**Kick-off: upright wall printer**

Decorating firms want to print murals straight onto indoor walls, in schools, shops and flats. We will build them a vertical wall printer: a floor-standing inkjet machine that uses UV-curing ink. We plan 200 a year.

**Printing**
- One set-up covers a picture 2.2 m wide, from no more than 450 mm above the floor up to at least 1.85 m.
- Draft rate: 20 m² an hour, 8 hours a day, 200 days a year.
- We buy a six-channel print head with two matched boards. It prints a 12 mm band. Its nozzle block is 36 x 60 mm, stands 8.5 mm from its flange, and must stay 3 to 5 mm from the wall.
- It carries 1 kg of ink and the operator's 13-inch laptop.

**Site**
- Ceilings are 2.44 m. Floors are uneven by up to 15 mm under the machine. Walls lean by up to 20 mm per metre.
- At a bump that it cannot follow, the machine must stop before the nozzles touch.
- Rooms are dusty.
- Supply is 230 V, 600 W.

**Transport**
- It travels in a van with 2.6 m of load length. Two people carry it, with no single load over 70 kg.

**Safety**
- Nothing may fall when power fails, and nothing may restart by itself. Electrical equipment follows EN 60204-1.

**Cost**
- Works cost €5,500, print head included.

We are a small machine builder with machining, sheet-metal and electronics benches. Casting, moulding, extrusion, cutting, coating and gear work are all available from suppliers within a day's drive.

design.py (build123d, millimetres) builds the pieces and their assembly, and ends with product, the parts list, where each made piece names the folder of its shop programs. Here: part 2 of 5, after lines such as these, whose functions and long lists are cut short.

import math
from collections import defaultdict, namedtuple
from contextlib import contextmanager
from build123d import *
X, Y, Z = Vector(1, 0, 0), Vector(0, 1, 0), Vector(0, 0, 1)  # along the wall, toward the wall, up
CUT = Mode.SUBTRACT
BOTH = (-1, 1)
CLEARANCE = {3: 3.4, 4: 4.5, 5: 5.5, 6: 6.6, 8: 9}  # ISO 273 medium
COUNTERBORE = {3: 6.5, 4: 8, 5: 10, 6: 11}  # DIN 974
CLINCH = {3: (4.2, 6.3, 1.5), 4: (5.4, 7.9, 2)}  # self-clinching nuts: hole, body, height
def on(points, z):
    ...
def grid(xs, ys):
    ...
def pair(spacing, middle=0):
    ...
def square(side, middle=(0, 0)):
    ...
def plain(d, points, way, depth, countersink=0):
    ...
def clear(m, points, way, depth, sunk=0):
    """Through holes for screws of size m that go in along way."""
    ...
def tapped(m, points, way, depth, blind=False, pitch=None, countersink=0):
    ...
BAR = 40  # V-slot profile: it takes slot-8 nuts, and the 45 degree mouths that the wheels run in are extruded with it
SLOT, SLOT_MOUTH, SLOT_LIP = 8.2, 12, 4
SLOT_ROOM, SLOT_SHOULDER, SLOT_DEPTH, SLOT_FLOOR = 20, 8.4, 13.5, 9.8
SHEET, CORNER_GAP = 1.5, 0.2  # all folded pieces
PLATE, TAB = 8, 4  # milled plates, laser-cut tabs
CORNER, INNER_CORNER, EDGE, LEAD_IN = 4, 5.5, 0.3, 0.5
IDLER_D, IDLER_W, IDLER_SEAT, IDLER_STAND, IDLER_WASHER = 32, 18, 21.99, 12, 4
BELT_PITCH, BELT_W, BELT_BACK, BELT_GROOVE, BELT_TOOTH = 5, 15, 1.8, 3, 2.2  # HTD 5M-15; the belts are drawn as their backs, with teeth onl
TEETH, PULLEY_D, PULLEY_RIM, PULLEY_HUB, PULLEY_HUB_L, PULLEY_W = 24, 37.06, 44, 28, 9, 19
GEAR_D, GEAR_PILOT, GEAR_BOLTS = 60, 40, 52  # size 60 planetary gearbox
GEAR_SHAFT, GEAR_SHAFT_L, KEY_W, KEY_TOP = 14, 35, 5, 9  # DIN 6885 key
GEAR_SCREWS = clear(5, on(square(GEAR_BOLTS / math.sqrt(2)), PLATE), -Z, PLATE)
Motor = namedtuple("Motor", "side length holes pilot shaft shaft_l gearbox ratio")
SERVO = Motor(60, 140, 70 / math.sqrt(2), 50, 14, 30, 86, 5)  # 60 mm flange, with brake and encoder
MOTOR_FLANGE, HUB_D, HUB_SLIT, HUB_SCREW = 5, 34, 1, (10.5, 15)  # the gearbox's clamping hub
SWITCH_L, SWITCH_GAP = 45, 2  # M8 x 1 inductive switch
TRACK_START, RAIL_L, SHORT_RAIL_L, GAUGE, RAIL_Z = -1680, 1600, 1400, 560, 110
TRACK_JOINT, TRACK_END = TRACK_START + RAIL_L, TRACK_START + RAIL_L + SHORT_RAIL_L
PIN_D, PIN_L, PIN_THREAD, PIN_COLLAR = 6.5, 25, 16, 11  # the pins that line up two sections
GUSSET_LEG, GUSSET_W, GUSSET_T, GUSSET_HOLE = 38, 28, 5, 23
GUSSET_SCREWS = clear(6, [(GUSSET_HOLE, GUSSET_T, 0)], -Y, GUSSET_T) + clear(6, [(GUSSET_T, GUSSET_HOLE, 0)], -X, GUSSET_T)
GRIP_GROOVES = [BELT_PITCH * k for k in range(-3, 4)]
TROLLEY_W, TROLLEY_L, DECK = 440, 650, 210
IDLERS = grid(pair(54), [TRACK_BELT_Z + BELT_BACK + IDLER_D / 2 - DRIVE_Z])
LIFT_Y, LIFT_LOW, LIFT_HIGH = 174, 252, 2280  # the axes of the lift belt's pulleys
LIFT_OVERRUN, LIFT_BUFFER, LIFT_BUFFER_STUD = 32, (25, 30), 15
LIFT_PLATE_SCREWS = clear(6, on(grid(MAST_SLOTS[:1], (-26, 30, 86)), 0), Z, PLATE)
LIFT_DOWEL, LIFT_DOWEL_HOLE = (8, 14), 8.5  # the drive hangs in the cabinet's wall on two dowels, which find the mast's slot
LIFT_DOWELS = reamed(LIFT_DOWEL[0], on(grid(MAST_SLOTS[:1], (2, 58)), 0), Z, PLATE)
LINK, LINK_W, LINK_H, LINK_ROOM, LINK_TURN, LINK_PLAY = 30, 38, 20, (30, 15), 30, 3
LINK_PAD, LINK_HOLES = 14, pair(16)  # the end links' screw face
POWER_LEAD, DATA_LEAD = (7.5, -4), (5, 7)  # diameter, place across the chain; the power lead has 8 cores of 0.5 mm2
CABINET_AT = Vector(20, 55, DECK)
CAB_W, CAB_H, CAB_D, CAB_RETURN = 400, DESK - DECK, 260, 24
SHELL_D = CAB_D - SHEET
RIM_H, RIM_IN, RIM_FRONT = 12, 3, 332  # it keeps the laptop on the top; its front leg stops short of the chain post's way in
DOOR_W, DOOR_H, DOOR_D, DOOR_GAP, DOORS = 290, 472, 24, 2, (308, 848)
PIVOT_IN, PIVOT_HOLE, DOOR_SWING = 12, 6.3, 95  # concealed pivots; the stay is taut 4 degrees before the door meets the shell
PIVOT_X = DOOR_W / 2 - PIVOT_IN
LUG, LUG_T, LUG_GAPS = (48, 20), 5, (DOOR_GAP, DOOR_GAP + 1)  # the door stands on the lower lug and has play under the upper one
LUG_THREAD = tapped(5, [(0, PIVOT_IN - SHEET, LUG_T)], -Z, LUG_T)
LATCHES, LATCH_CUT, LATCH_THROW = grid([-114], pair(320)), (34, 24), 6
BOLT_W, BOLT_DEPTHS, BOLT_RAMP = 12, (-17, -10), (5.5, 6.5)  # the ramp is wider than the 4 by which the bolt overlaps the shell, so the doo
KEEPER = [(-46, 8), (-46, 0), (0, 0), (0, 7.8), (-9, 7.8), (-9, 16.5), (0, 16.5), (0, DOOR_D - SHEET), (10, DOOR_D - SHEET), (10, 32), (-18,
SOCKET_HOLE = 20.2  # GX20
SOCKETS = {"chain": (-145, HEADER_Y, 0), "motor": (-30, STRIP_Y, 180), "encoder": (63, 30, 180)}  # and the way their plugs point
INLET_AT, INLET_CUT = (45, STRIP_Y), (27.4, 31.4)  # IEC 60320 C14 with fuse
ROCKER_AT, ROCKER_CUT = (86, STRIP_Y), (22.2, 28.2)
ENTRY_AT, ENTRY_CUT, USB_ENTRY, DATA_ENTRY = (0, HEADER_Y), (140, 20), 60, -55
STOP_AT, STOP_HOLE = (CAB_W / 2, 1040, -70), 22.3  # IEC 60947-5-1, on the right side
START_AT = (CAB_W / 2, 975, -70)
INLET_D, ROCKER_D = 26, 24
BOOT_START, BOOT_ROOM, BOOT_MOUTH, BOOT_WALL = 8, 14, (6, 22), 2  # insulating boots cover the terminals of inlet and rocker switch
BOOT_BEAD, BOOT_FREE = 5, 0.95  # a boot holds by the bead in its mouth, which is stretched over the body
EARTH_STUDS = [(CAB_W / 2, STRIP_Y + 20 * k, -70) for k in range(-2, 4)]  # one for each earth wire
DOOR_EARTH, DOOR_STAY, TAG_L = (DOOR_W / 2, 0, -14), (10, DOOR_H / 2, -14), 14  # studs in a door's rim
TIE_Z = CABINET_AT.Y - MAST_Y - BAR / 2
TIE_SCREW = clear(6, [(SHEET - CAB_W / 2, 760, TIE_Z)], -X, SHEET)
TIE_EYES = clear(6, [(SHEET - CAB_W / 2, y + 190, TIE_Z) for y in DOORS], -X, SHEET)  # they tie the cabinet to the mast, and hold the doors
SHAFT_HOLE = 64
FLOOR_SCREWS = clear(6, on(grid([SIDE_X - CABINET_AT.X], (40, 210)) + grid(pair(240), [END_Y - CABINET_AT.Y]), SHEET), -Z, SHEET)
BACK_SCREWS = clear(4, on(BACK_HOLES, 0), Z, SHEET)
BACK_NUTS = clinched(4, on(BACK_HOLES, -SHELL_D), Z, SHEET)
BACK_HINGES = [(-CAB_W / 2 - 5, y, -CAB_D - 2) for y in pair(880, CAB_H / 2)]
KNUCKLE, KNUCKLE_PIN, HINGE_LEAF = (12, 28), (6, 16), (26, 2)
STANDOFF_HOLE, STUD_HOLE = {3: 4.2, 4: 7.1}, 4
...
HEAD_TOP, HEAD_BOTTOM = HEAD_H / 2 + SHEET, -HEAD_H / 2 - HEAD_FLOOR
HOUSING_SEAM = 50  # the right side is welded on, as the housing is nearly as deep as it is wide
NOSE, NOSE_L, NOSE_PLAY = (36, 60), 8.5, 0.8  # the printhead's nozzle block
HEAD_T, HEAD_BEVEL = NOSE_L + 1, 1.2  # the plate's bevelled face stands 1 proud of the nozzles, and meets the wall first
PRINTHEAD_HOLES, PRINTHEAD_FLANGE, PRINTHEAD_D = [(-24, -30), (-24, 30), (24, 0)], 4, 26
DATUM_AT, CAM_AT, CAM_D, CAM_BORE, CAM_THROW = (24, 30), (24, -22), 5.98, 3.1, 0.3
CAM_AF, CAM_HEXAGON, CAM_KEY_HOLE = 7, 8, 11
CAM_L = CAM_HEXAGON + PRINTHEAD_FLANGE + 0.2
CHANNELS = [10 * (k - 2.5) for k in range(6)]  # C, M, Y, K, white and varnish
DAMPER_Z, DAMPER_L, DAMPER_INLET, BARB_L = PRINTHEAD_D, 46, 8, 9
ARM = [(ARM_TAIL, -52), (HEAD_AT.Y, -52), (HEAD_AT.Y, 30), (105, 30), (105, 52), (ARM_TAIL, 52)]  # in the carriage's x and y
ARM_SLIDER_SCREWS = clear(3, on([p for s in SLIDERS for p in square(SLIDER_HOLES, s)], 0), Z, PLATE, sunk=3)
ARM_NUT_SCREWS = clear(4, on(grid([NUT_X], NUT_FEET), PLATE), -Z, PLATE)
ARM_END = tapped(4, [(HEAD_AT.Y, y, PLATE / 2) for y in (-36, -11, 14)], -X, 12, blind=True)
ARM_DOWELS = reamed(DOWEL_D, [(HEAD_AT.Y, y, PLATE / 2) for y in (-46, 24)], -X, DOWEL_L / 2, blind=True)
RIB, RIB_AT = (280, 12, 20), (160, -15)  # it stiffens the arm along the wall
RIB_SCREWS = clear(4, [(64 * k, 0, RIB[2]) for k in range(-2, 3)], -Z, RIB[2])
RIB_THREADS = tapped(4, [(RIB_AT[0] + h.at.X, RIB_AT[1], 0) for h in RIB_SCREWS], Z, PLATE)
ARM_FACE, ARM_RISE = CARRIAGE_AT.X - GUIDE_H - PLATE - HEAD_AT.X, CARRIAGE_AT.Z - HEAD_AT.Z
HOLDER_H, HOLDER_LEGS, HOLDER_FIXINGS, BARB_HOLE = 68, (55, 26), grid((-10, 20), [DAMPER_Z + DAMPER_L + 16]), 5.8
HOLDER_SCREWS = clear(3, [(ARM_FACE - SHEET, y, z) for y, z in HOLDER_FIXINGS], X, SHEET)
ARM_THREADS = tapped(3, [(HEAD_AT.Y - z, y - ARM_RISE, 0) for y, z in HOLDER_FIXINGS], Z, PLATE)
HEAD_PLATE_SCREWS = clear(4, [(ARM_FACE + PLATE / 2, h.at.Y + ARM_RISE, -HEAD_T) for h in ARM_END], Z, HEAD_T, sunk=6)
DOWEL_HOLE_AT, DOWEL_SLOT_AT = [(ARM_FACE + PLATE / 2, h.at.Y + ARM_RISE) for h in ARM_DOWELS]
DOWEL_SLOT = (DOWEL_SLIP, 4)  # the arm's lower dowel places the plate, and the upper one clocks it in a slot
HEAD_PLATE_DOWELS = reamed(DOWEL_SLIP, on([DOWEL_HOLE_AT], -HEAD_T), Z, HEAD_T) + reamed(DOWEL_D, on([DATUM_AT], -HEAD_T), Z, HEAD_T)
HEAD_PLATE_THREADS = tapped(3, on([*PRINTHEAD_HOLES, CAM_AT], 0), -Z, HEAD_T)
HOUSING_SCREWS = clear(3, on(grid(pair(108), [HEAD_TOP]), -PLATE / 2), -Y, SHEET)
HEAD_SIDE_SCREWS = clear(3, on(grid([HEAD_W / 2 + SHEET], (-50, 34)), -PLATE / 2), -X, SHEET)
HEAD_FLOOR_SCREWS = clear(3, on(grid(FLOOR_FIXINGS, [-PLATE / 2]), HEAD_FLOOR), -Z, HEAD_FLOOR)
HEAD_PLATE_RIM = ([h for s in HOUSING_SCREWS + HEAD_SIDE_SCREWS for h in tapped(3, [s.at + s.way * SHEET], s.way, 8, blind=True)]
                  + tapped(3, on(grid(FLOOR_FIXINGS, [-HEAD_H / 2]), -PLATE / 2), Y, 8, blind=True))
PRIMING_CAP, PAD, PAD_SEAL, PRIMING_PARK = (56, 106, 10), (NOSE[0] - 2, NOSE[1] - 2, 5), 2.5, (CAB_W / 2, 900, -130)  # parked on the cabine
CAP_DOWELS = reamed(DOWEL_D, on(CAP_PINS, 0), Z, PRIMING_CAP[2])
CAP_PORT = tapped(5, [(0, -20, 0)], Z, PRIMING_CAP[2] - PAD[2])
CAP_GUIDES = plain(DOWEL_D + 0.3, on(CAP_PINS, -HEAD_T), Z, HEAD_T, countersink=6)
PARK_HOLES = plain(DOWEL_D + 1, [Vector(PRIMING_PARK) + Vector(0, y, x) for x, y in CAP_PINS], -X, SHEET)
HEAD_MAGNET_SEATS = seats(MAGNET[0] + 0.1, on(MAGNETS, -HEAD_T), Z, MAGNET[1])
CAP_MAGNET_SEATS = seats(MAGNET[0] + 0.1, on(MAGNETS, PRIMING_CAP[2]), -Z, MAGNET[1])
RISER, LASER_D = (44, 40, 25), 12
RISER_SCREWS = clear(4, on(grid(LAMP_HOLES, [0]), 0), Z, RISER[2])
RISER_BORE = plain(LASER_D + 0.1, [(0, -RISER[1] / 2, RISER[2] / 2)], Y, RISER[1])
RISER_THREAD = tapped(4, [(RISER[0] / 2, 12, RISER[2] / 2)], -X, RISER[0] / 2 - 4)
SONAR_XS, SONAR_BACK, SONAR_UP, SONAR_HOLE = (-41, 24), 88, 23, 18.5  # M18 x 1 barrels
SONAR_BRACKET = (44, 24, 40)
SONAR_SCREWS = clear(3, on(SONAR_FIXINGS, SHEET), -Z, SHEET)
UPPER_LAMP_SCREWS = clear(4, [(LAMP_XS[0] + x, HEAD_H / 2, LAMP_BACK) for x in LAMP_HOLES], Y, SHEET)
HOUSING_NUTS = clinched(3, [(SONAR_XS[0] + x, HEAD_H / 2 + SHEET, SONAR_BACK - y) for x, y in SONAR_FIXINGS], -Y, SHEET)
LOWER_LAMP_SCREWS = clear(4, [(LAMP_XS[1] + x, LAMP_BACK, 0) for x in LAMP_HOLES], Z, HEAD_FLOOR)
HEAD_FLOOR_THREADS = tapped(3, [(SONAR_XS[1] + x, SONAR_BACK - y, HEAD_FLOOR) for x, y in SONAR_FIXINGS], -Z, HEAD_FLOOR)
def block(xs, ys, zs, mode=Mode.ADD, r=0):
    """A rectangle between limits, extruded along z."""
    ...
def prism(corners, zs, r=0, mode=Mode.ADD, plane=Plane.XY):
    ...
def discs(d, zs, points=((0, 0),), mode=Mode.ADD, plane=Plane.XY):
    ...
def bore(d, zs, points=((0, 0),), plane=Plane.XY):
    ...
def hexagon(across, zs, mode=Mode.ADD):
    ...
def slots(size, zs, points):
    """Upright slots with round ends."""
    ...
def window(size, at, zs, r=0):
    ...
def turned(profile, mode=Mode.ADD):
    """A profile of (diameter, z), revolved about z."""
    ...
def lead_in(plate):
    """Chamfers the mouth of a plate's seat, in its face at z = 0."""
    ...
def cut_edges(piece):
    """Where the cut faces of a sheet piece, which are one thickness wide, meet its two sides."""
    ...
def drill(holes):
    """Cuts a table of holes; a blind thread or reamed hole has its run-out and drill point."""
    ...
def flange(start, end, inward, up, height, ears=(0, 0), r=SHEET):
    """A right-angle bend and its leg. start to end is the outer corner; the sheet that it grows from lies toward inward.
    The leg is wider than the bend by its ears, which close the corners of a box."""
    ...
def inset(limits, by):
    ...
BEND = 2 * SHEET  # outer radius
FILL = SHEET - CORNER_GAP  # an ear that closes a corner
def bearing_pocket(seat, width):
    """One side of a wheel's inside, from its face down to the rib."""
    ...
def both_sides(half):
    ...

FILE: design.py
# ================================================================ made pieces: cabinet

def make_cabinet_shell(deburred=True):
    low, high = SHEET, CAB_H - SHEET
    front, left = (-SHEET, 0), -CAB_W / 2
    with BuildPart() as shell:
        block(inset(pair(CAB_W), BEND), (low, high), front)
        for side in BOTH:
            x = side * CAB_W / 2
            flange((x, low, 0), (x, high, 0), X * -side, -Z, SHELL_D - BEND)
            flange((x, low, -SHELL_D), (x, high, -SHELL_D), Z, X * -side, CAB_RETURN)
        for y in DOORS:
            window((DOOR_W + 2 * DOOR_GAP, DOOR_H + 2 * DOOR_GAP), (0, y), front, DOOR_GAP)
        if deburred:  # the upper and lower rims stay square for their welds
            chamfer(cut_edges(shell).filter_by_position(Axis.Y, *inset((low, high), SHEET)), EDGE)
        for size, at in ((INLET_CUT, INLET_AT), (ROCKER_CUT, ROCKER_AT), (ENTRY_CUT, ENTRY_AT)):
            window(size, at, front)
        bore(SOCKET_HOLE, front, [s[:2] for s in SOCKETS.values()])
        drill(BACK_NUTS)
        drill(TIE_SCREW + TIE_EYES + clear(6, [(left, LIFT_LOW - DECK + h.at.Y, TIE_Z) for h in LIFT_PLATE_SCREWS], X, SHEET))
        drill(plain(SHAFT_HOLE, [(left, LIFT_LOW - DECK, CABINET_AT.Y - LIFT_Y)], X, SHEET))
        drill(plain(LIFT_DOWEL_HOLE, [(left, LIFT_LOW - DECK + h.at.Y, TIE_Z) for h in LIFT_DOWELS], X, SHEET))
        drill(plain(STOP_HOLE, [STOP_AT, START_AT], -X, SHEET) + plain(STUD_HOLE, EARTH_STUDS, -X, SHEET) + PARK_HOLES)
    return shell.part


def make_cabinet_top(deburred=True):
    with BuildPart() as top:
        block(pair(CAB_W), (0, SHELL_D), (0, SHEET), r=BEND)
        if deburred:  # the lower edge stays square for its weld
            chamfer(top.edges().group_by(Axis.Z)[-1], EDGE)
    return top.part


def make_laptop_rim(deburred=True):
    """A strip on edge, folded round the front, right and back of the cabinet's top; the chain post closes the left."""
    (left, right), (front, rear) = inset(pair(CAB_W), RIM_IN), inset((0, SHELL_D), RIM_IN)
    with BuildPart() as rim:
        block((right - SHEET, right), (front + BEND, rear - BEND), (0, RIM_H))
        for y, inward, length in ((front, Y, RIM_FRONT), (rear, -Y, right - left)):
            flange((right, y, 0), (right, y, RIM_H), inward, -X, length)
        if deburred:  # the lower edge stays square for its weld
            chamfer([edge for edge in cut_edges(rim) if edge.center().Z > EDGE], EDGE)
    return rim.part


def make_cabinet_floor(deburred=True):
    with BuildPart() as floor:
        block(pair(CAB_W), (0, SHELL_D), (0, SHEET), r=BEND)
        if deburred:  # the upper edge stays square for its weld
            chamfer(floor.edges().group_by(Axis.Z)[0], EDGE)
        drill(FLOOR_SCREWS)
    return floor.part


def make_cabinet_back(deburred=True):
    through = (0, SHEET)
    count, spacing = BACK_VENTS
    with BuildPart() as back:
        block(inset(pair(CAB_W), SHEET), (1, CAB_H), through, r=BEND)
        slots(BACK_VENT, through, [(spacing * (k - (count - 1) / 2), BACK_VENT_Y) for k in range(count)])
        bore(FAN_BORE, through, [FAN_AT])
        if deburred:
            chamfer(cut_edges(back), EDGE)
        bore(CLEARANCE[4], through, square(FAN_HOLES, FAN_AT))
        bore(STANDOFF_HOLE[4], through, [(x, PANEL_Y + y) for x, y in PANEL_HOLES])
        drill(BACK_SCREWS)
    return back.part


def make_door():
    xs, ys = inset(pair(DOOR_W), BEND), inset(pair(DOOR_H), BEND)
    with BuildPart() as door:
        block(xs, ys, (-SHEET, 0))
        for side in BOTH:
            x, y = side * DOOR_W / 2, side * DOOR_H / 2
            flange((x, ys[0], 0), (x, ys[1], 0), X * -side, -Z, DOOR_D, (FILL, FILL))
            flange((xs[0], y, 0), (xs[1], y, 0), Y * -side, -Z, DOOR_D, (FILL, FILL))
            drill(plain(PIVOT_HOLE, [(PIVOT_X, y, -PIVOT_IN)], Y * -side, SHEET))
        for at in LATCHES:
            window(LATCH_CUT, at, (-SHEET, 0))
            window((2 * SHEET, BOLT_W + 1), (-DOOR_W / 2, at[1]), inset(BOLT_DEPTHS, -0.5))
        drill(plain(STUD_HOLE, [DOOR_EARTH], -X, SHEET) + plain(STUD_HOLE, [DOOR_STAY], -Y, SHEET))
    return door.part


def make_hinge_lug():
    with BuildPart() as lug:
        with BuildSketch() as outline:
            Rectangle(*LUG, align=(Align.CENTER, Align.MIN))
            fillet(outline.vertices().group_by(Axis.Y)[-1], CORNER)
        extrude(amount=LUG_T)
        drill(LUG_THREAD)
    return lug.part


def make_door_keeper():
    """The latch bolt enters its notch, and the door shuts against its hook."""
    with BuildPart() as keeper:
        with BuildSketch():
            Polygon(*KEEPER, align=None)
        extrude(amount=TAB)
    return keeper.part


def make_electronics_plate():
    through = (0, PANEL[2])
    with BuildPart() as plate:
        block(pair(PANEL[0]), pair(PANEL[1]), through, r=CORNER)
        bore(STANDOFF_HOLE[3], through, board_holes(MAIN_BOARD) + board_holes(BRAKE_BOARD))
        bore(STUD_HOLE, through, [PANEL_EARTH])
        drill(PANEL_SCREWS + PANEL_NUTS)
    return plate.part


def bare_board(board):
    block(pair(board.w), pair(board.h), (0, PCB))
    bore(BOARD_HOLE, (0, PCB), board_holes(board._replace(x=0, y=0)))


def make_brake_board():
    """Holds the contactor in from start button to stop button, and lifts the brake while the servo driver asks for it."""
    with BuildPart() as board:
        bare_board(BRAKE_BOARD)
    return board.part


# ================================================================ made pieces: carriage

def make_carriage_plate(deburred=True):
    with BuildPart() as plate:
        prism(CARRIAGE_PLATE, (0, PLATE), INNER_CORNER)
        if deburred:
            chamfer(plate.faces().filter_by(Plane.XY).edges(), EDGE)
        drill(CARRIAGE_HOLES)
    return plate.part


def make_belt_anchor():
    with BuildPart() as anchor:
        block(pair(ANCHOR[0]), (0, ANCHOR[1]), (0, ANCHOR[2]), r=CORNER / 2)
        drill(ANCHOR_THREADS + ANCHOR_FOOT)
    return anchor.part


def make_motor_mount():
    with BuildPart() as mount:
        block(*MOUNT, (0, PLATE), r=CORNER / 2)
        bore(MOUNT_SEAT, (0, PLATE))
        lead_in(mount)
        drill(MOUNT_SCREWS + MOUNT_FOOT)
    return mount.part


def make_board_tray():
    with BuildPart() as tray:
        web = (-PILLAR_L - SHEET, -PILLAR_L)
        block(TRAY_X, inset(TRAY_Y, BEND), web)
        for y, inward in zip(TRAY_Y, (Y, -Y)):
            flange((TRAY_X[0], y, -PILLAR_L), (TRAY_X[1], y, -PILLAR_L), inward, -Z, TRAY_LIP)
        slots(TRAY_WAY, web, [(TRAY_WAY_X, sum(TRAY_Y) / 2)])
        bore(STANDOFF_HOLE[3], web, board_holes(HEAD_BOARD) + board_holes(GAP_BOARD))
        drill(TRAY_SCREWS + JUNCTION_SCREWS + TRAY_NUTS)
    return tray.part


def make_gap_board():
    """Reads the two distance sensors, steps the head toward or away from the wall, and halts the pass at a bump that it cannot follow."""
    with BuildPart() as board:
        bare_board(GAP_BOARD)
    return board.part


def make_carriage_cover(deburred=True):
    outer = COVER_BEND + SHEET
    xs, ys, face = inset(COVER_X, outer), inset(COVER_Y, outer), (COVER_Z, COVER_Z + SHEET)
    inner_ears, outer_ears = (COVER_BEND - CORNER_GAP,) * 2, (COVER_BEND,) * 2
    with BuildPart() as cover:
        block(xs, ys, face)
        for x, inward, height in zip(COVER_X, (X, -X), (BOX_Z[1] - COVER_Z, COVER_LIP)):
            flange((x, ys[0], COVER_Z), (x, ys[1], COVER_Z), inward, Z, height, outer_ears, COVER_BEND)
        for y, inward, height in zip(COVER_Y, (Y, -Y), (PLATE - COVER_Z, -0.5 - COVER_Z)):
            flange((xs[0], y, COVER_Z), (xs[1], y, COVER_Z), inward, Z, height, inner_ears, COVER_BEND)
        # the room side runs on up in front of the tanks, and the top is cut back round their box
        block((COVER_X[0], BOX_X[0]), (ys[1], BOX_TOP), BOX_Z)
        block((BOX_X[0], BOX_X[1] + 0.5), (COVER_Y[1] - SHEET, COVER_Y[1]), (BOX_Z[0] - 0.5, 0), CUT)
        slots(VENT, face, [(x + VENT_PITCH * (k - (VENT_COUNT - 1) / 2), VENT_Y) for x in VENT_GROUPS for k in range(VENT_COUNT)])
        slots(WINDOW, face, [(WINDOW_X, VENT_Y)])
        for x, y, d in TRIM_HOLES:
            bore(d, face, [(x, y)])
        block(pair(LEVEL_SOCKET[0], LEVEL_SOCKET_X), (COVER_Y[1] - SHEET, COVER_Y[1]), pair(LEVEL_SOCKET[1], ALARM_AT[2]), CUT)
        block((COVER_NOTCH[0], COVER_X[1]), (COVER_Y[0], COVER_Y[0] + SHEET), (COVER_NOTCH[1], PLATE), CUT)
        if deburred:  # the flanges' rims and the openings; no finger enters the corner reliefs
            chamfer([edge for edge in cut_edges(cover) if edge.center().Z > COVER_Z + outer + EDGE], EDGE)
            chamfer([edge for side in cover.faces().filter_by(Plane.XY) for opening in side.inner_wires() for edge in opening.edges()], EDGE)
        drill(COVER_SCREWS + plain(ALARM_WAY, [ALARM_AT], -Y, SHEET))
    return cover.part


def make_tank_box(deburred=True):
    front, rear = BOX_X[0] + CORNER_GAP, BOX_X[1]
    left, right = BOX_Z
    low = COVER_Y[0] + BEND
    with BuildPart() as box:
        wall = (right - SHEET, right)
        block((front, rear - BEND), (low, BOX_TOP), wall)
        flange((front, COVER_Y[0], right), (rear - BEND, COVER_Y[0], right), Y, -Z, right - PLATE - 0.5, (0, FILL))
        flange((rear, low, right), (rear, BOX_TOP, right), -X, -Z, right - left - SHEET)
        block((rear - SHEET, rear), (low, COVER_Y[1]), (left, PLATE + 0.5), CUT)
        if deburred:  # no finger enters the corner where the two flanges meet
            chamfer([edge for edge in cut_edges(box) if edge.center().X < rear - 2 * BEND or edge.center().Y > low + BEND], EDGE)
        bore(GROMMET_HOLE, wall, [GROMMET_AT])
        drill(BOX_SCREWS + BOX_NUTS)
    return box.part


def make_tank_shelf():
    """The tanks' floor, which turns up as their left wall."""
    top, under, left, side = COVER_Y[1], COVER_Y[1] - SHEET, BOX_Z[0], BOX_Z[1] - SHEET
    xs = inset(BOX_X, BEND)
    with BuildPart() as shelf:
        block(xs, (under, top), (left + BEND, side - BEND))
        flange((xs[0], under, left), (xs[1], under, left), Z, Y, BOX_TOP - under, (BEND - CORNER_GAP, BEND))
        flange((BOX_X[0], top, left + BEND), (BOX_X[0], top, side - BEND), X, -Y, SHELF_LIP)
        flange((SHELF_TAB[0], top, side), (SHELF_TAB[1], top, side), -Z, -Y, SHELF_LIP)
        drill(plain(OUTLET_HOLE, [(x + TANK_OUTLET, top, z) for x, z in TANKS], -Y, SHEET) + SHELF_NUT)
        drill(plain(OUTLET_HOLE, [(x + FLOAT_AT[0], top, z - FLOAT_AT[1]) for x, z in TANKS], -Y, SHEET))
    return shelf.part


def make_tank_lid():
    top, rear, side = BOX_TOP + SHEET, BOX_X[1] + SHEET, BOX_Z[1] + SHEET
    with BuildPart() as lid:
        block((COVER_X[0], rear - BEND), (top, top + SHEET), (BOX_Z[0], side - BEND))
        flange((COVER_X[0], top + SHEET, side), (rear - BEND, top + SHEET, side), -Z, -Y, LID_LIP + SHEET, (0, FILL))
        flange((rear, top + SHEET, BOX_Z[0]), (rear, top + SHEET, side - BEND), -X, -Y, LID_LIP + SHEET, (0, FILL))
        drill(plain(TANK_NECK + 1, [(x, top, z) for x, z in TANKS], Y, SHEET) + LID_SCREWS)
    return lid.part


def make_chain_bracket():
    with BuildPart() as bracket:
        block((-TOW_LEGS[0], -BEND), pair(TOW_H), (0, SHEET))
        flange((0, -TOW_H / 2, 0), (0, TOW_H / 2, 0), -X, Z, TOW_LEGS[1])
        drill(TOW_SCREWS + TOW_CHAIN_SCREWS)
    return bracket.part


# ================================================================ made pieces: head

def make_head_arm(stock=0, deburred=True):
    """stock: what the blank has on the end that seats the head plate."""
    with BuildPart() as arm:
        prism([(x + stock * (x == HEAD_AT.Y), y) for x, y in ARM], (0, PLATE))
        fillet(arm.edges().filter_by(Axis.Z).sort_by(Axis.X)[:-2], INNER_CORNER)
        block(*ARM_WINDOW, (0, PLATE), CUT, CORNER)
        if deburred:
            chamfer(arm.faces().filter_by(Plane.XY).edges(), EDGE)
        drill(ARM_SLIDER_SCREWS + ARM_NUT_SCREWS + ARM_THREADS + RIB_THREADS + ARM_END + ARM_DOWELS)
    return arm.part


def make_arm_rib():
    with BuildPart() as rib:
        with BuildSketch():
            Rectangle(*RIB[:2])
        extrude(amount=RIB[2])
        drill(RIB_SCREWS)
    return rib.part

def make_nut_block():
    with BuildPart() as nut_block:
        block(*NUT_BLOCK, (0, NUT_T), r=CORNER / 2)
        drill(NUT_BLOCK_HOLES + NUT_BLOCK_FOOT)
    return nut_block.part


def make_head_plate():
    with BuildPart() as plate:
        with BuildSketch():
            RectangleRounded(HEAD_W, HEAD_H, CORNER / 2)
            RectangleRounded(NOSE[0] + NOSE_PLAY, NOSE[1] + NOSE_PLAY, INNER_CORNER, mode=CUT)
        extrude(amount=-HEAD_T)
        lead_in(plate)
        chamfer(plate.faces().sort_by(Axis.Z)[0].outer_wire().edges(), HEAD_BEVEL)
        drill(HEAD_PLATE_SCREWS + HEAD_PLATE_DOWELS + HEAD_PLATE_THREADS + HEAD_MAGNET_SEATS + HEAD_PLATE_RIM + CAP_GUIDES)
        slots(DOWEL_SLOT, (-HEAD_T, 0), [DOWEL_SLOT_AT])
    return plate.part


def make_skew_cam():
    with BuildPart() as cam:
        hexagon(CAM_AF, (0, CAM_HEXAGON))
        discs(CAM_D, (CAM_HEXAGON, CAM_L))
        chamfer(cam.edges().sort_by(Axis.Z)[-1], EDGE)
        bore(CAM_BORE, (0, CAM_L), [(0, CAM_THROW)])
    return cam.part


def make_head_housing():
    top, ends = HEAD_TOP, (-PLATE, HEAD_D - PLATE)
    with BuildPart() as housing:
        block(inset(pair(HEAD_W), SHEET), (top - SHEET, top), ends)
        for side, foot in zip(BOTH, (HEAD_BOTTOM, HOUSING_SEAM)):
            x = side * (HEAD_W / 2 + SHEET)
            flange((x, top, ends[0]), (x, top, ends[1]), X * -side, -Y, top - foot)
        drill(HOUSING_SCREWS + UPPER_LAMP_SCREWS + HOUSING_NUTS)
    return housing.part


def make_head_side():
    with BuildPart() as side:
        block((HEAD_W / 2, HEAD_W / 2 + SHEET), (HEAD_BOTTOM, HOUSING_SEAM), (-PLATE, HEAD_D - PLATE))
        drill(HEAD_SIDE_SCREWS)
    return side.part


def make_head_floor():
    with BuildPart() as floor:
        block(inset(pair(HEAD_W), 0.5), (-PLATE, HEAD_D - PLATE), (0, HEAD_FLOOR), r=CORNER / 2)
        drill(HEAD_FLOOR_SCREWS + LOWER_LAMP_SCREWS + HEAD_FLOOR_THREADS)
    return floor.part


def make_damper_holder():
    face = DAMPER_Z + DAMPER_L + 0.5
    with BuildPart() as holder:
        block((ARM_FACE - HOLDER_LEGS[0], ARM_FACE - BEND), pair(HOLDER_H), (face, face + SHEET))
        flange((ARM_FACE, -HOLDER_H / 2, face), (ARM_FACE, HOLDER_H / 2, face), -X, Z, HOLDER_LEGS[1])
        bore(BARB_HOLE, (face, face + SHEET), grid([DAMPER_INLET], CHANNELS))
        bore(CAM_KEY_HOLE, (face, face + SHEET), [CAM_AT, PRINTHEAD_HOLES[-1]])
        drill(HOLDER_SCREWS)
    return holder.part


def make_lamp_riser():
    with BuildPart() as riser:
        with BuildSketch():
            Rectangle(*RISER[:2])
        extrude(amount=RISER[2])
        drill(RISER_SCREWS + RISER_BORE)
        drill(RISER_THREAD)
    return riser.part


def make_priming_cap():
    """Its magnets hold a seal round the nozzles: a syringe on its port draws the ink through, and between jobs its wetted pad keeps them moist."""
    top = PRIMING_CAP[2]
    with BuildPart() as cap:
        with BuildSketch():
            RectangleRounded(*PRIMING_CAP[:2], 2 * CORNER)
        extrude(amount=top)
        with BuildSketch(Plane.XY.offset(top)):
            RectangleRounded(*PAD[:2], INNER_CORNER)
        extrude(amount=-PAD[2], mode=CUT)
        drill(CAP_MAGNET_SEATS + CAP_DOWELS + CAP_PORT)
    return cap.part


def make_sensor_bracket():
    width, foot, height = SONAR_BRACKET
    with BuildPart() as bracket:
        block(pair(width), (BEND, foot), (0, SHEET))
        flange((-width / 2, 0, 0), (width / 2, 0, 0), Y, Z, height)
        drill(SONAR_SCREWS + plain(SONAR_HOLE, [(0, 0, SONAR_UP)], Y, SHEET))
    return bracket.part


# ================================================================ bought pieces: fasteners

CAP_HEAD = {3: (5.5, 2.5), 4: (7, 3), 5: (8.5, 4), 6: (10, 5)}  # ISO 4762: head, key
BUTTON_HEAD = {3: (5.7, 2), 4: (7.6, 2.5), 5: (9.5, 3), 6: (10.5, 4), 8: (14, 5)}  # ISO 7380
NUT_DEPTHS = (-1.5, -8.2)  # a slot nut under the profile's face


def shank(m, length):
    lead = min(0.12 * m, 0.6)
    return [(0, -length), (m - 2 * lead, -length), (m, lead - length), (m, 0)]


def make_cap_screw(m, length):
    head, key = CAP_HEAD[m]
    with BuildPart() as screw:
        turned(shank(m, length) + [(head, 0), (head, 0.9 * m), (0.9 * head, m), (0, m)])
        hexagon(key, (0.45 * m, m), CUT)
    return screw.part


def make_button_screw(m, length):
    (head, key), high = BUTTON_HEAD[m], 0.55 * m
    with BuildPart() as screw:
        with BuildSketch(Plane.XZ):
            with BuildLine():
                rim, crown = (head / 2, 0.15 * high), (0.6 * key, high)
                Polyline(crown, (0, high), *[(d / 2, z) for d, z in shank(m, length)], (head / 2, 0), rim)
                RadiusArc(rim, crown, -0.6 * head)
            make_face()
        revolve(axis=Axis.Z)
        hexagon(key, (0.4 * high, high), CUT)
    return screw.part


def make_hexagon_screw(m, length, across, high):
    with BuildPart() as screw:
        turned(shank(m, length) + [(0, 0)])
        hexagon(across, (0, high))
    return screw.part


def make_set_screw(m, length):
    with BuildPart() as screw:
        turned(shank(m, length) + [(0, 0)])
        hexagon(m / 2, (-2, 0), CUT)
    return screw.part


def make_nut(m, across, high):
    with BuildPart() as nut:
        hexagon(across, (0, high))
        bore(m, (0, high))
    return nut.part


def make_ring(inner, outer, high):
    with BuildPart() as ring:
        discs(outer, (0, high))
        bore(inner, (0, high))
    return ring.part


def make_dowel(d, length):
    with BuildPart() as dowel:
        discs(d, (0, length))
        chamfer(dowel.edges().filter_by(GeomType.CIRCLE), LEAD_IN)
    return dowel.part


def make_slot_nut(m):
    with BuildPart() as nut:
        block(pair(16), pair(18), (NUT_DEPTHS[1], -SLOT_LIP))
        block(pair(16), pair(SLOT - 0.3), (-SLOT_LIP, NUT_DEPTHS[0]))
        bore(m, NUT_DEPTHS)
        # Its leaf spring bears on the slot's floor and keeps the nut where it is set; it is drawn as it sits
        prism([(4, NUT_DEPTHS[1]), (7.5, -SLOT_DEPTH), (8, -SLOT_DEPTH), (4.5, NUT_DEPTHS[1])], pair(5), plane=Plane.XZ)
    return nut.part


def make_clinch_nut(m):
    hole, body, high = CLINCH[m]
    with BuildPart() as nut:
        turned([(m, -0.9), (hole, -0.9), (hole, 0), (body, 0), (body, high), (m, high)])
    return nut.part


def make_clinch_stud():
    with BuildPart() as stud:
        turned([(0, 0), (4, 0), (4, 11.5), (3.1, 12), (0, 12)])
    return stud.part


def make_tag(m):
    with BuildPart() as tag:
        block((-m - 0.5, TAG_L + 3), pair(2 * m + 1), (0, 1), r=4)
        bore(m + 0.3, (0, 1))
    return tag.part


EYE_SHANK, EYE_H = 13, 36  # DIN 580 M6


def make_eye_bolt():
    with BuildPart() as bolt:
        turned(shank(6, EYE_SHANK) + [(20, 0), (20, 6), (0, 6)])
        discs(EYE_H - 1, pair(8), [(0, EYE_H / 2 + 0.5)], plane=Plane.XZ)
        bore(20, pair(8), [(0, EYE_H / 2 + 0.5)], Plane.XZ)
    return bolt.part


Spacer = namedtuple("Spacer", "m across length stud deep")
TRAY_PILLAR, BOX_SPACER, FOOT_SLEEVE = Spacer(4, 7, PILLAR_L, 6, 10), Spacer(4, 7, SPACER_L, 6, 10), Spacer(10, 17, 35, 14, 31)


def make_hex_spacer(size):
    with BuildPart() as spacer:
        hexagon(size.across, (0, size.length))
        turned(shank(size.m, size.stud) + [(0, 0)])
        bore(size.m, (size.length - size.deep, size.length))
    return spacer.part


def make_hinge_screw():
    with BuildPart() as screw:
        turned(shank(5, 6) + [(6, 0), (6, 6), (10, 6), (10, 10.5), (0, 10.5)])
        hexagon(3, (8, 10.5), CUT)
    return screw.part


def make_splice_pin():
    with BuildPart() as pin:
        turned(shank(8, PIN_THREAD)[:-1] + [(8, (8 - PIN_COLLAR) / 2), (PIN_COLLAR - 0.4, -0.2), (PIN_D, -0.2), (PIN_D, PIN_L - 3), (PIN_D - 2, PIN_L), (0, PIN_L)])
        hexagon(3, (PIN_L - 4, PIN_L), CUT)
    return pin.part


def make_corner_bracket():
    leg, t = GUSSET_LEG, GUSSET_T
    with BuildPart() as bracket:
        prism([(0, 0), (leg, 0), (leg, t), (t, leg), (0, leg)], pair(GUSSET_W))
        block((t, leg), (t, leg), inset(pair(GUSSET_W), 3), CUT)
        drill(GUSSET_SCREWS)
    return bracket.part


FOOT_STUD = (22, 60)  # 20 of it are in the sleeve: it levels by 10 each way


def make_levelling_foot():
    with BuildPart() as foot:
        turned([(0, 0), (40, 0), (40, 3), (18, 10), (18, FOOT_STUD[0]), (10, FOOT_STUD[0]), (10, FOOT_STUD[1] - 1), (8, FOOT_STUD[1]), (0, FOOT_STUD[1])])
    return foot.part


# ================================================================ bought pieces: drives

def toothed_rim(zs):
    turned([(0, zs[0]), (PULLEY_RIM, zs[0]), (PULLEY_RIM, zs[0] + 1), (PULLEY_D, zs[0] + 1), (PULLEY_D, zs[1] - 1), (PULLEY_RIM, zs[1] - 1), (PULLEY_RIM, zs[1]), (0, zs[1])])
    with BuildSketch(Plane.XY.offset(zs[0] + 1)) as grooves:
        with PolarLocations(PULLEY_D / 2, TEETH):
            SlotOverall(2 * BELT_TOOTH, BELT_GROOVE)
    extrude(grooves.sketch, zs[1] - zs[0] - 2, mode=CUT)


def make_drive_pulley():
    length = PULLEY_HUB_L + PULLEY_W
    with BuildPart() as pulley:
        discs(PULLEY_HUB, (0, PULLEY_HUB_L))
        toothed_rim((PULLEY_HUB_L, length))
        bore(GEAR_SHAFT + 0.02, (0, length))
        block(pair(KEY_W + 0.02), (0, KEY_TOP + 0.3), (0, length), CUT)
        drill(PULLEY_SET_SCREW)
    return pulley.part


def make_return_pulley():
    with BuildPart() as pulley:
        toothed_rim(pair(IDLER_W))
        turned(both_sides([(0, IDLER_W / 2), *bearing_pocket(IDLER_SEAT, IDLER_W)]), CUT)
    return pulley.part


PULLEY_SET_SCREW = tapped(4, [(0, PULLEY_HUB / 2, PULLEY_HUB_L / 2)], -Y, PULLEY_HUB / 2 - KEY_TOP)


def motor_screws(motor):
    return clear(4, on(square(motor.holes), -MOTOR_FLANGE), Z, MOTOR_FLANGE)


def gearbox_threads(motor):
    return tapped(5, [h.at - Z * PLATE for h in GEAR_SCREWS], -Z, 11) + tapped(4, on(square(motor.holes), -motor.gearbox), Z, 10)


def hub_screw(motor):
    return clear(4, [(HUB_SCREW[0], HUB_D / 2, HUB_SCREW[1] - motor.gearbox)], -Y, HUB_D / 2, sunk=HUB_D / 2 - 4)


def hub_thread(motor):
    return tapped(4, [(HUB_SCREW[0], -HUB_SLIT / 2, HUB_SCREW[1] - motor.gearbox)], -Y, 11)


def make_gearbox(motor):
    back = -motor.gearbox
    with BuildPart() as case:
        turned([(0, 3), (GEAR_PILOT - 1, 3), (GEAR_PILOT, 2.5), (GEAR_PILOT, 0), (GEAR_D, 0), (GEAR_D, back + 10), (0, back + 10)])
        block(pair(GEAR_D + 1), pair(GEAR_D + 1), (back, back + 10), r=3)
        turned([(0, 3), (17.1, 3), (17.1, -4), (42.1, -4), (42.1, -16), (12.1, -16), (12.1, -18), (HUB_D + 0.1, -18), (HUB_D + 0.1, back + 5), (20, back + 5),
                (20, back + 3), (motor.pilot + 0.05, back + 3), (motor.pilot + 0.05, back), (0, back)], CUT)
        drill(gearbox_threads(motor) + plain(COUNTERBORE[4], [hub_thread(motor)[0].at], Y, GEAR_D))
    return case.part


def make_gearbox_output():
    with BuildPart() as carrier:
        turned([(0, GEAR_SHAFT_L), (GEAR_SHAFT - 1, GEAR_SHAFT_L), (GEAR_SHAFT, GEAR_SHAFT_L - 0.5), (GEAR_SHAFT, 5), (17, 5), (17, -4.05), (42, -4.05), (42, -15.95), (12.1, -15.95), (12.1, -8), (0, -8)])
        block(pair(KEY_W), (0, KEY_TOP), (10, GEAR_SHAFT_L - 3))
    return carrier.part


def make_gearbox_input(motor):
    back, floor = -motor.gearbox, motor.shaft_l + 1 - motor.gearbox
    with BuildPart() as sun:
        turned([(0, -8.5), (12, -8.5), (12, -18.05), (HUB_D, -18.05), (HUB_D, back + 5.05), (motor.shaft, back + 5.05), (motor.shaft, floor), (0, floor)])
        block((0, HUB_D), pair(HUB_SLIT), (back, floor), CUT)
        drill(hub_screw(motor) + hub_thread(motor))
    return sun.part


def rotor_outline(motor, play):
    """Shaft, rotor and rear journal; with play, the room that they turn in."""
    core, end = 0.55 * motor.side + 2 * play, min(motor.length, 84) - 12
    return [(motor.shaft + 2 * play, play - 10), (core, play - 10), (core, -end - play), (motor.shaft + 2 * play, -end - play),
            (motor.shaft + 2 * play, 5 - motor.length - play), (0, 5 - motor.length - play)]


def motor_sockets(motor):
    """Where power, brake and encoder plug in, along the motor's top."""
    return (-30, -95, -125) if motor is SERVO else (-50, -66)


def make_motor(motor):
    half, waist = motor.side / 2, motor.holes / 2 - 4.5
    with BuildPart() as stator:
        block(pair(motor.side), pair(motor.side), (-motor.length, 0), r=3)
        for x, y in grid(BOTH, BOTH):
            block((x * waist, x * 2 * half), (y * waist, y * 2 * half), (-motor.length, -MOTOR_FLANGE), CUT, 4)
        discs(motor.pilot, (0, 2))
        for z in motor_sockets(motor):
            block(pair(16), (half, half + 7), pair(12, z))
        turned([(0, 2), (motor.shaft + 0.1, 2), *rotor_outline(motor, 0.05)], CUT)
        drill(motor_screws(motor))
    return stator.part


def make_rotor(motor):
    with BuildPart() as rotor:
        turned([(0, motor.shaft_l), (motor.shaft - 1, motor.shaft_l), (motor.shaft, motor.shaft_l - 0.5), *rotor_outline(motor, 0)])
    return rotor.part


NEMA17 = Motor(NEMA17_SIDE, NEMA17_L, NEMA17_HOLES, NEMA17_PILOT, 8, SCREW_L, 0, 1)
NEMA17_THREADS = tapped(3, on(square(NEMA17_HOLES), 0), -Z, 5)
NUT_SCREWS = clear(3, on(grid(NUT_HOLES, [0]), NUT_FLANGE), -Z, NUT_FLANGE)


def make_reach_motor():
    with BuildPart() as stator:
        with BuildSketch() as outline:
            Rectangle(NEMA17_SIDE, NEMA17_SIDE)
            chamfer(outline.vertices(), 4)
        extrude(amount=-NEMA17_L)
        discs(NEMA17_PILOT, (0, 2))
        block(pair(16), (-NEMA17_SIDE / 2 - 6, 0), (2 - NEMA17_L, 10 - NEMA17_L))
        turned([(0, 2), (NEMA17.shaft + 0.1, 2), *rotor_outline(NEMA17, 0.05)], CUT)
        drill(NEMA17_THREADS)
    return stator.part


def make_lead_nut():
    with BuildPart() as nut:
        turned([(8.1, NUT_FLANGE), (22, NUT_FLANGE), (22, 0), (10.2, 0), (10.2, -11), (8.1, -11)])
        drill(NUT_SCREWS)
    return nut.part


GUIDE_SCREWS = clear(3, on(grid(GUIDE_HOLES, [0]), 8), -Z, 8, sunk=4.5)
SLIDER_THREADS = tapped(3, on(square(SLIDER_HOLES), GUIDE_H), -Z, 4)


def guide_section(length, play, mode):
    half = [(6 + play, 0), (6 + play, 4.5 + play), (5 + play, 5.5), (6 + play, 6.5 - play), (6 + play, 8 + play)]
    prism(half + [(-y, z) for y, z in reversed(half)], pair(length), mode=mode, plane=Plane.YZ)


def make_guide_rail():
    with BuildPart() as rail:
        guide_section(GUIDE_L, 0, Mode.ADD)
        drill(GUIDE_SCREWS)
    return rail.part


def make_guide_block():
    with BuildPart() as slider:
        block(pair(32.4), pair(27), (3, GUIDE_H))
        block(pair(45.4), pair(26), (3, GUIDE_H - 0.5))
        guide_section(50, 0.02, CUT)
        drill(SLIDER_THREADS)
    return slider.part


def make_lift_buffer():
    d, high = LIFT_BUFFER
    with BuildPart() as lift_buffer:
        turned(shank(6, LIFT_BUFFER_STUD) + [(d, 0), (d, high), (0, high)])
    return lift_buffer.part


def make_lift_belt():
    with BuildPart() as belt:
        with BuildSketch():
            with Locations((0, (LIFT_HIGH - LIFT_LOW) / 2)):
                SlotCenterToCenter(LIFT_HIGH - LIFT_LOW, PULLEY_D + 2 * BELT_BACK, rotation=90)
                SlotCenterToCenter(LIFT_HIGH - LIFT_LOW, PULLEY_D, rotation=90, mode=CUT)
        extrude(amount=BELT_W / 2, both=True)
    return belt.part


def make_track_belt():
    with BuildPart() as belt:
        length = TRACK_END - TRACK_START
        block((0, length), pair(BELT_W), (0, BELT_BACK))
        with BuildSketch(Plane.XZ):  # the teeth that lie in the two grips
            with Locations(*[(end + x, 0) for end in inset((0, length), BAR / 2) for x in GRIP_GROOVES]):
                SlotOverall(2 * BELT_TOOTH, BELT_GROOVE, rotation=90)
            split(bisect_by=Plane.XZ)
        extrude(amount=BELT_W / 2, both=True)
    return belt.part


def make_track_belt_bight():
    """The part of the track belt that rises from the idlers over the drive pulley."""
    idler, pulley_r, idler_r = Vector(*IDLERS[1]), PULLEY_D / 2, IDLER_D / 2 + BELT_BACK
    leaves = math.degrees(math.atan2(idler.Y, idler.X) + math.acos((pulley_r + idler_r) / idler.length))
    starts = 90 - math.degrees(math.acos(IDLER_D / 2 / idler_r))
    with BuildPart() as bight:
        with BuildSketch():
            with BuildLine():
                ends = []
                for s in (0, BELT_BACK):
                    round_idler = [idler - X.rotate(Axis.Z, a) * (idler_r - s) for a in (starts, (starts + leaves) / 2, leaves)]
                    round_pulley = [X.rotate(Axis.Z, a) * (pulley_r + s) for a in (leaves, 45, 90)]
                    ThreePointArc(*round_idler)
                    Line(round_idler[-1], round_pulley[0])
                    ThreePointArc(*round_pulley)
                    ends.append((round_idler[0], round_pulley[-1]))
                for a, b in zip(*ends):
                    Line(a, b)
            make_face()
            mirror(about=Plane.YZ)
        extrude(amount=BELT_W / 2, both=True)
    return bight.part


LINK_THREADS = tapped(4, [(x, LINK_PAD, -LINK / 2) for x in LINK_HOLES], -Y, 8)


def chain_link():
    """Eyes outside at the upper pin, pegs inside at the lower one, and two cross bars."""
    inner, outer, play, peg = LINK_ROOM[0] / 2, LINK_W / 2, 0.1, 6
    middle = (inner + outer) / 2
    with BuildSketch(Plane.YZ) as side:
        with Locations((0, -LINK / 2)):
            SlotCenterToCenter(LINK, LINK_H, rotation=90)
    extrude(side.sketch, outer, both=True)
    block(pair(LINK_ROOM[0]), pair(LINK_ROOM[1]), (-2 * LINK, LINK), CUT)
    for zs in ((-10, LINK), (-2 * LINK, 10 - LINK)):
        block(pair(LINK_ROOM[0]), pair(LINK_H), zs, CUT)
    for s in BOTH:
        for xs, z, way in (((s * inner, s * (middle + play)), 0, 1), ((s * (middle - play), s * outer), -LINK, -1)):
            bore(LINK_H + 1, xs, [(0, z)], Plane.YZ)
            block(xs, pair(LINK_H), (z - 6 * way, z), CUT)
        discs(peg, (s * inner, s * outer), [(0, -LINK)], plane=Plane.YZ)
    bore(peg + 2 * play, pair(LINK_W), plane=Plane.YZ)


def make_chain_link():
    with BuildPart() as link:
        chain_link()
    return link.part


def make_chain_end():
    with BuildPart() as link:
        chain_link()
        block(pair(LINK_ROOM[0]), (-LINK_H / 2, LINK_PAD), (10 - LINK, -10))
        for d, x in (POWER_LEAD, DATA_LEAD):  # it grips both cables
            bore(d, (-LINK, 0), [(x, 0)])
        drill(LINK_THREADS)
    return link.part


# ================================================================ bought pieces: electrics

def make_unit(name, fins=False):
    """A cased unit with two fixing ears and a terminal strip; drivers have fins, supplies louvres."""
    u = UNITS[name]
    with BuildPart() as case:
        block(pair(u.w), pair(u.h), (0, u.d), r=1)
        block(pair(min(u.w, 40)), pair(u.h + 4 * EAR), (0, EAR_T), r=3)
        bore(CLEARANCE[4], (0, EAR_T), ears(u._replace(x=0, y=0)))
        block(pair(12), pair(min(u.h - 10, 7 * TERMINAL_PITCH)), (u.d, u.d + TERMINAL_H))
        with BuildSketch(Plane.XY.offset(u.d)):
            with Locations(*[(s * x, 0) for s in BOTH for x in range(13, u.w // 2 - 3, 6)]):
                Rectangle(3, u.h if fins else u.h / 2)
        extrude(amount=-10 if fins else -1, mode=CUT)
    return case.part


def make_din_rail():
    half = [(12.5, 1), (12.5, DIN_H), (17.5, DIN_H), (17.5, DIN_H - 1), (13.5, DIN_H - 1), (13.5, 0)]
    with BuildPart() as rail:
        prism(half + [(-y, z) for y, z in reversed(half)], pair(DIN_L), plane=Plane.YZ)
        bore(CLEARANCE[4], (0, 1), grid(pair(DIN_HOLES), [0]))
    return rail.part


def make_module(name):
    u = MODULES[name]
    with BuildPart() as module:
        block(pair(u.w), pair(u.h), (DIN_H - 3, u.d))
        block(pair(u.w), pair(35.1), (DIN_H - 1.05, DIN_H), CUT)
        block(pair(u.w), pair(33.5), (0, DIN_H), CUT)
        block(pair(u.w - 8), pair(10), (u.d, u.d + 6))
    return module.part


def make_cable_duct():
    w, h, d = DUCT
    with BuildPart() as duct:
        block(pair(w), pair(h), (0, d))
        block(inset(pair(w), SHEET), pair(h), (EAR_T, d), CUT)
        with BuildSketch(Plane.XY.offset(d)):
            with GridLocations(0, 40, 1, h // 40):
                Rectangle(w, 8)
        extrude(amount=12 - d, mode=CUT)
        bore(CLEARANCE[4], (0, EAR_T), DUCT_HOLES)
    return duct.part


def make_main_board():
    with BuildPart() as board:
        bare_board(MAIN_BOARD)
        block(pair(12), pair(11 * TERMINAL_PITCH), (PCB, PCB + TERMINAL_H))
        block((18, 46), (5, 33), (PCB, PCB + 3))
        block((22, 42), (-35, -23), (PCB, PCB + 2))
        discs(10, (PCB, PCB + 12), grid([35], (-50, -62, 55)))
    return board.part


def make_head_board():
    with BuildPart() as board:
        bare_board(HEAD_BOARD)
        block((52, 62), pair(78), (PCB, PCB + TERMINAL_H))  # power, link, limit, alarm and laser
        block((-62, -56), pair(36, -20), (PCB, PCB + 5))  # the head's ribbon
        block((-20, 4), (-30, -6), (PCB, PCB + 2))
        block((-50, 30), (22, 44), (PCB, PCB + 18))  # heat sink of the waveform amplifiers
        for y in (27, 33, 39):
            block((-50, 30), pair(3, y), (PCB + 4, PCB + 18), CUT)
        discs(10, (PCB, PCB + 12), grid((-35, -15, 5, 25), [10]))
    return board.part


JUNCTION_THREADS = tapped(3, [h.at - Vector(*JUNCTION_AT, h.at.Z) for h in JUNCTION_SCREWS], Z, 6)


def make_cable_junction():
    with BuildPart() as junction:
        block(pair(JUNCTION[0]), pair(JUNCTION[1]), (0, JUNCTION[2]), r=2)
        drill(JUNCTION_THREADS)
    return junction.part


def make_ink_alarm():
    with BuildPart() as alarm:
        block(pair(ALARM[0]), pair(ALARM[1]), (0, ALARM[2]), r=5)
        fillet(alarm.edges().group_by(Axis.Z)[-1], 3)
        discs(ALARM_WAY - 0.5, (0.3 - SHEET, 0))  # the socket of its lead
        block(pair(LEVEL_SOCKET[0] - 0.5, LEVEL_SOCKET_X - ALARM_AT[0]), pair(LEVEL_SOCKET[1] - 0.5), (0.3 - SHEET, 0))
    return alarm.part


FAN_THREADS = tapped(4, on(square(FAN_HOLES), 0), Z, 12)
GRILLE_SCREWS = clear(4, on(square(FAN_HOLES), 8), -Z, 8)


def make_fan():
    with BuildPart() as fan:
        block(pair(FAN), pair(FAN), (0, 25), r=4)
        bore(FAN_BORE, (0, 25))
        discs(32, (0, 24))
        with BuildSketch():
            with PolarLocations(27, 7):
                Rectangle(24, 2)
        extrude(amount=20)
        drill(FAN_THREADS)
    return fan.part


def make_fan_grille():
    with BuildPart() as grille:
        block(pair(FAN + 4), pair(FAN + 4), (0, 8), r=5)
        slots((6, 62), (0, 8), [(8 * k, 0) for k in range(-3, 4)])
        drill(GRILLE_SCREWS)
    return grille.part


def make_round_socket():
    with BuildPart() as socket:
        turned([(0, -12), (20, -12), (20, 0), (23, 0), (23, 2), (19, 2), (19, 8), (0, 8)])
    return socket.part


PLUG_OUT, PLUG_TAIL = 24, 22


def elbow(d):
    discs(d, (0, PLUG_TAIL), [(0, PLUG_OUT)], plane=Plane((0, 0, 0), -X, Y))


def make_round_plug():
    with BuildPart() as plug:
        turned([(0, 8), (19, 8), (19, 2), (23, 2), (23, 12), (20, 12), (20, PLUG_OUT + 8), (16, PLUG_OUT + 11), (0, PLUG_OUT + 11)])
        elbow(14)
    return plug.part


def snap_in(cut, bezel, depth, r=2):
    """The bezel and body of a part that snaps into a cut-out in the sheet."""
    block(pair(cut[0] + 2 * bezel), pair(cut[1] + 2 * bezel), (0, 2), r=r)
    block(pair(cut[0] - 0.2), pair(cut[1] - 0.2), (-depth, 0))
    edge = cut[1] / 2
    for s in BOTH:
        prism([(s * (edge - 0.2), -SHEET - 0.05), (s * (edge + 0.4), -SHEET - 0.05), (s * (edge - 0.2), -6)], pair(8), plane=Plane.YZ)


def make_mains_inlet():
    with BuildPart() as inlet:
        snap_in(INLET_CUT, 2, INLET_D)
        window((23, 16), (0, 3), (-14, 2), 2)
    return inlet.part


def make_mains_plug():
    with BuildPart() as plug:
        block(pair(23), pair(16, 3), (-14, 2), r=2)
        block(pair(26), pair(22, 3), (2, PLUG_OUT + 8), r=4)
        discs(11, (0, PLUG_TAIL), [(0, PLUG_OUT)], plane=Plane.XZ)
    return plug.part


def make_mains_switch():
    with BuildPart() as switch:
        snap_in(ROCKER_CUT, 3, ROCKER_D)
        window((17, 23), (0, 0), (-3, 2))
    return switch.part


def make_switch_rocker():
    with BuildPart() as rocker:
        prism([(-11.5, -3), (11.5, -3), (11.5, 3), (0, 4), (-11.5, 7)], pair(17), plane=Plane.YZ)
    return rocker.part


def make_boot(cut, depth):
    end, bead, (xs, ys) = -depth - BOOT_ROOM, -BOOT_START - BOOT_BEAD, map(pair, cut)
    with BuildPart() as boot:
        block(inset(xs, -BOOT_WALL), inset(ys, -BOOT_WALL), (end - BOOT_WALL, -BOOT_START), r=BOOT_WALL)
        block(xs, ys, (end, bead), CUT)
        window([BOOT_FREE * size - 0.2 for size in cut], (0, 0), (bead, -BOOT_START))
        slots(BOOT_MOUTH, (end - BOOT_WALL, end), [(0, 0)])
    return boot.part


def make_cable_entry():
    with BuildPart() as entry:
        snap_in(ENTRY_CUT, 3, 12)
        window((ENTRY_CUT[0] - 8, 11), (0, 0), (-2, 2), 3)
        for d, x in ((4, USB_ENTRY), (5, DATA_ENTRY)):
            bore(d, (-12, 2), [(x, 0)])
    return entry.part


def make_stop_button():
    with BuildPart() as button:
        turned([(0, -42), (20, -42), (20, -12), (22, -12), (22, 0), (29, 0), (29, 8), (18, 8), (18, 16), (40, 16), (40, 23), (28, 28), (0, 29)])
    return button.part


def make_start_button():
    with BuildPart() as button:
        turned([(0, -42), (20, -42), (20, -12), (22, -12), (22, 0), (29, 0), (29, 10), (23, 10), (23, 9), (0, 9)])
    return button.part


def make_grommet():
    with BuildPart() as grommet:
        lip = GROMMET_HOLE + 4
        turned([(23, 2), (lip, 2), (lip, 0), (GROMMET_HOLE, 0), (GROMMET_HOLE, -SHEET), (GROMMET_HOLE + 1.4, -SHEET), (GROMMET_HOLE - 1, -SHEET - 2), (23, -SHEET - 2)])
    return grommet.part


def make_oval_grommet():
    width, length = TRAY_WAY
    with BuildPart() as grommet:
        for more, zs in ((3, (0, 1)), (0, (-SHEET, 0)), (1.2, (-SHEET - 1, -SHEET))):
            with BuildSketch(Plane.XY.offset(zs[0])):
                SlotOverall(length + more, width + more, rotation=90)
            extrude(amount=zs[1] - zs[0])
        slots((width - 2, length - 2), (-SHEET - 1, 1), [(0, 0)])
    return grommet.part


CLIP_WIRE, CLIPS = 6, (5, -70, -145)  # under the right side bar


def make_cable_clip():
    neck, barb = SLOT / 2 - 0.1, -SLOT_LIP - 0.05
    with BuildPart() as clip:
        block(pair(10), pair(18), (0, 10))
        for s in BOTH:
            prism([(s * y, z) for y, z in ((neck - 1, 0), (neck, 0), (neck, barb), (neck + 0.5, barb), (neck - 0.5, -8), (neck - 1, -8))], pair(10), plane=Plane.YZ)
        bore(3, pair(10), [(0, CLIP_WIRE)], Plane.YZ)
        block(pair(10), pair(2), (CLIP_WIRE, 10), CUT)
    return clip.part


def make_limit_switch():
    with BuildPart() as switch:
        turned([(0, 0), (7, 0), (8, 0.5), (8, SWITCH_L - 5), (6, SWITCH_L - 5), (6, SWITCH_L), (0, SWITCH_L)])
    return switch.part


END_SWITCH_SCREW = clear(3, [(END_SWITCH_HOLE, 0, 4)], -Z, 4)


def make_end_switch():
    with BuildPart() as switch:
        block((-4, 19), pair(8), (0, 4))
        block((-4, 8), pair(8), (4, 8))
        drill(END_SWITCH_SCREW)
    return switch.part


BOLT_TIP = -DOOR_W / 2 - LATCH_THROW - LATCHES[0][0]


def make_latch():
    with BuildPart() as latch:
        snap_in(LATCH_CUT, 3, 20)
        window((26, 14), (0, 0), (BOLT_DEPTHS[1], 2), 2)
        block(pair(LATCH_CUT[0]), pair(BOLT_W + 0.2), inset(BOLT_DEPTHS, -0.1), CUT)
    return latch.part

def make_latch_bolt():
    back, face = BOLT_DEPTHS
    with BuildPart() as bolt:
        prism([(BOLT_TIP + BOLT_RAMP[0], back), (5, back), (5, face), (BOLT_TIP, face), (BOLT_TIP, back + BOLT_RAMP[1])], pair(BOLT_W), plane=Plane.XZ)
        window((12, 9), (-4, 0), (back + 1, face), 2)
    return bolt.part


def make_back_hinge_pin():
    (d, high), (reach, t), wall = KNUCKLE, HINGE_LEAF, -CAB_W / 2 - BACK_HINGES[0][0]
    with BuildPart() as half:
        discs(d, (-high, 0))
        block((wall - t, wall), (-reach, 0), (-high, 0))
        discs(KNUCKLE_PIN[0], (0, KNUCKLE_PIN[1]))
        chamfer(half.edges().sort_by(Axis.Z)[-1], 1)
    return half.part


def make_back_hinge_socket():
    (d, high), (reach, t) = KNUCKLE, HINGE_LEAF
    with BuildPart() as half:
        discs(d, (0, high))
        block((0, reach), (-t, 0), (0, high))
        bore(KNUCKLE_PIN[0] + 0.3, (0, KNUCKLE_PIN[1] + 2))
    return half.part


LAPTOP, LAPTOP_LID, LAPTOP_SCREEN = (310, 210, 16), 200, (286, 152)
LID_PLANE = Plane((0, LAPTOP[1] - 2, LAPTOP[2] - 4), X, (-Y).rotate(Axis.X, -3))


def laptop_screen(mode):
    w, h = LAPTOP_SCREEN
    prism([(-w / 2, 32), (w / 2, 32), (w / 2, 32 + h), (-w / 2, 32 + h)], (6, 7), mode=mode, plane=LID_PLANE)


def make_laptop():
    w, d, h = LAPTOP
    with BuildPart() as laptop:
        block(pair(w), (0, d), (0, h), r=8)
        chamfer(laptop.edges().group_by(Axis.Z)[0], 5)
        prism([(-w / 2 + 1, 0), (w / 2 - 1, 0), (w / 2 - 1, LAPTOP_LID), (-w / 2 + 1, LAPTOP_LID)], (0, 7), 3, plane=LID_PLANE)
        laptop_screen(CUT)
        window((276, 100), (0, 135), (h - 1, h), 2)
        window((90, 55), (0, 42), (h - 0.5, h), 2)
    return laptop.part


def make_laptop_screen():
    with BuildPart() as screen:
        laptop_screen(Mode.ADD)
    return screen.part


BRICK = (56, 140, 30)


def make_power_brick():
    with BuildPart() as brick:
        block(pair(BRICK[0]), pair(BRICK[1]), (0, BRICK[2]), r=6)
        fillet(brick.edges().group_by(Axis.Z)[-1], 3)
    return brick.part


# ================================================================ bought pieces: ink and head

NECK_H, NECK_THREAD = 14, 11


def make_ink_tank():
    with BuildPart() as tank:
        block(pair(TANK[0]), pair(TANK[1]), (0, TANK_H), r=5)
        discs(TANK_NECK, (TANK_H, TANK_H + NECK_H))
        discs(6, (-8, 0), [(TANK_OUTLET, 0)])
        block(inset(pair(TANK[0]), SHEET), inset(pair(TANK[1]), SHEET), (SHEET, TANK_H - SHEET), CUT, 5 - SHEET)
        bore(TANK_NECK - 4, (TANK_H - SHEET, TANK_H + NECK_H))
        bore(2, (-8, SHEET), [(TANK_OUTLET, 0)])
        bore(INK_TUBE, (-8, -4), [(TANK_OUTLET, 0)])
        bore(FLOAT_STEM, (0, SHEET), [FLOAT_AT])
    return tank.part


def make_float_switch():
    with BuildPart() as switch:
        discs(FLOAT_STEM, (-FLOAT_TAIL, 30), [FLOAT_AT])
        for d, zs in ((10, (SHEET, 4)), (FLOAT[0], pair(FLOAT[1], 20)), (8, (26, 27))):  # sealing flange, float, clip
            discs(d, zs, [FLOAT_AT])
    return switch.part


def ink_cap():
    turned([(TANK_NECK, 0), (CAP_D, 0), (CAP_D, CAP_H - 1.5), (CAP_D - 3, CAP_H), (0, CAP_H), (0, NECK_THREAD), (TANK_NECK, NECK_THREAD)])
    with BuildSketch(Plane.XY.offset(2)) as flutes:
        with PolarLocations(CAP_D / 2, 12):
            Rectangle(1.2, 2.5)
    extrude(flutes.sketch, CAP_H, mode=CUT)


def make_sealing_cap():
    with BuildPart() as cap:
        ink_cap()
    return cap.part
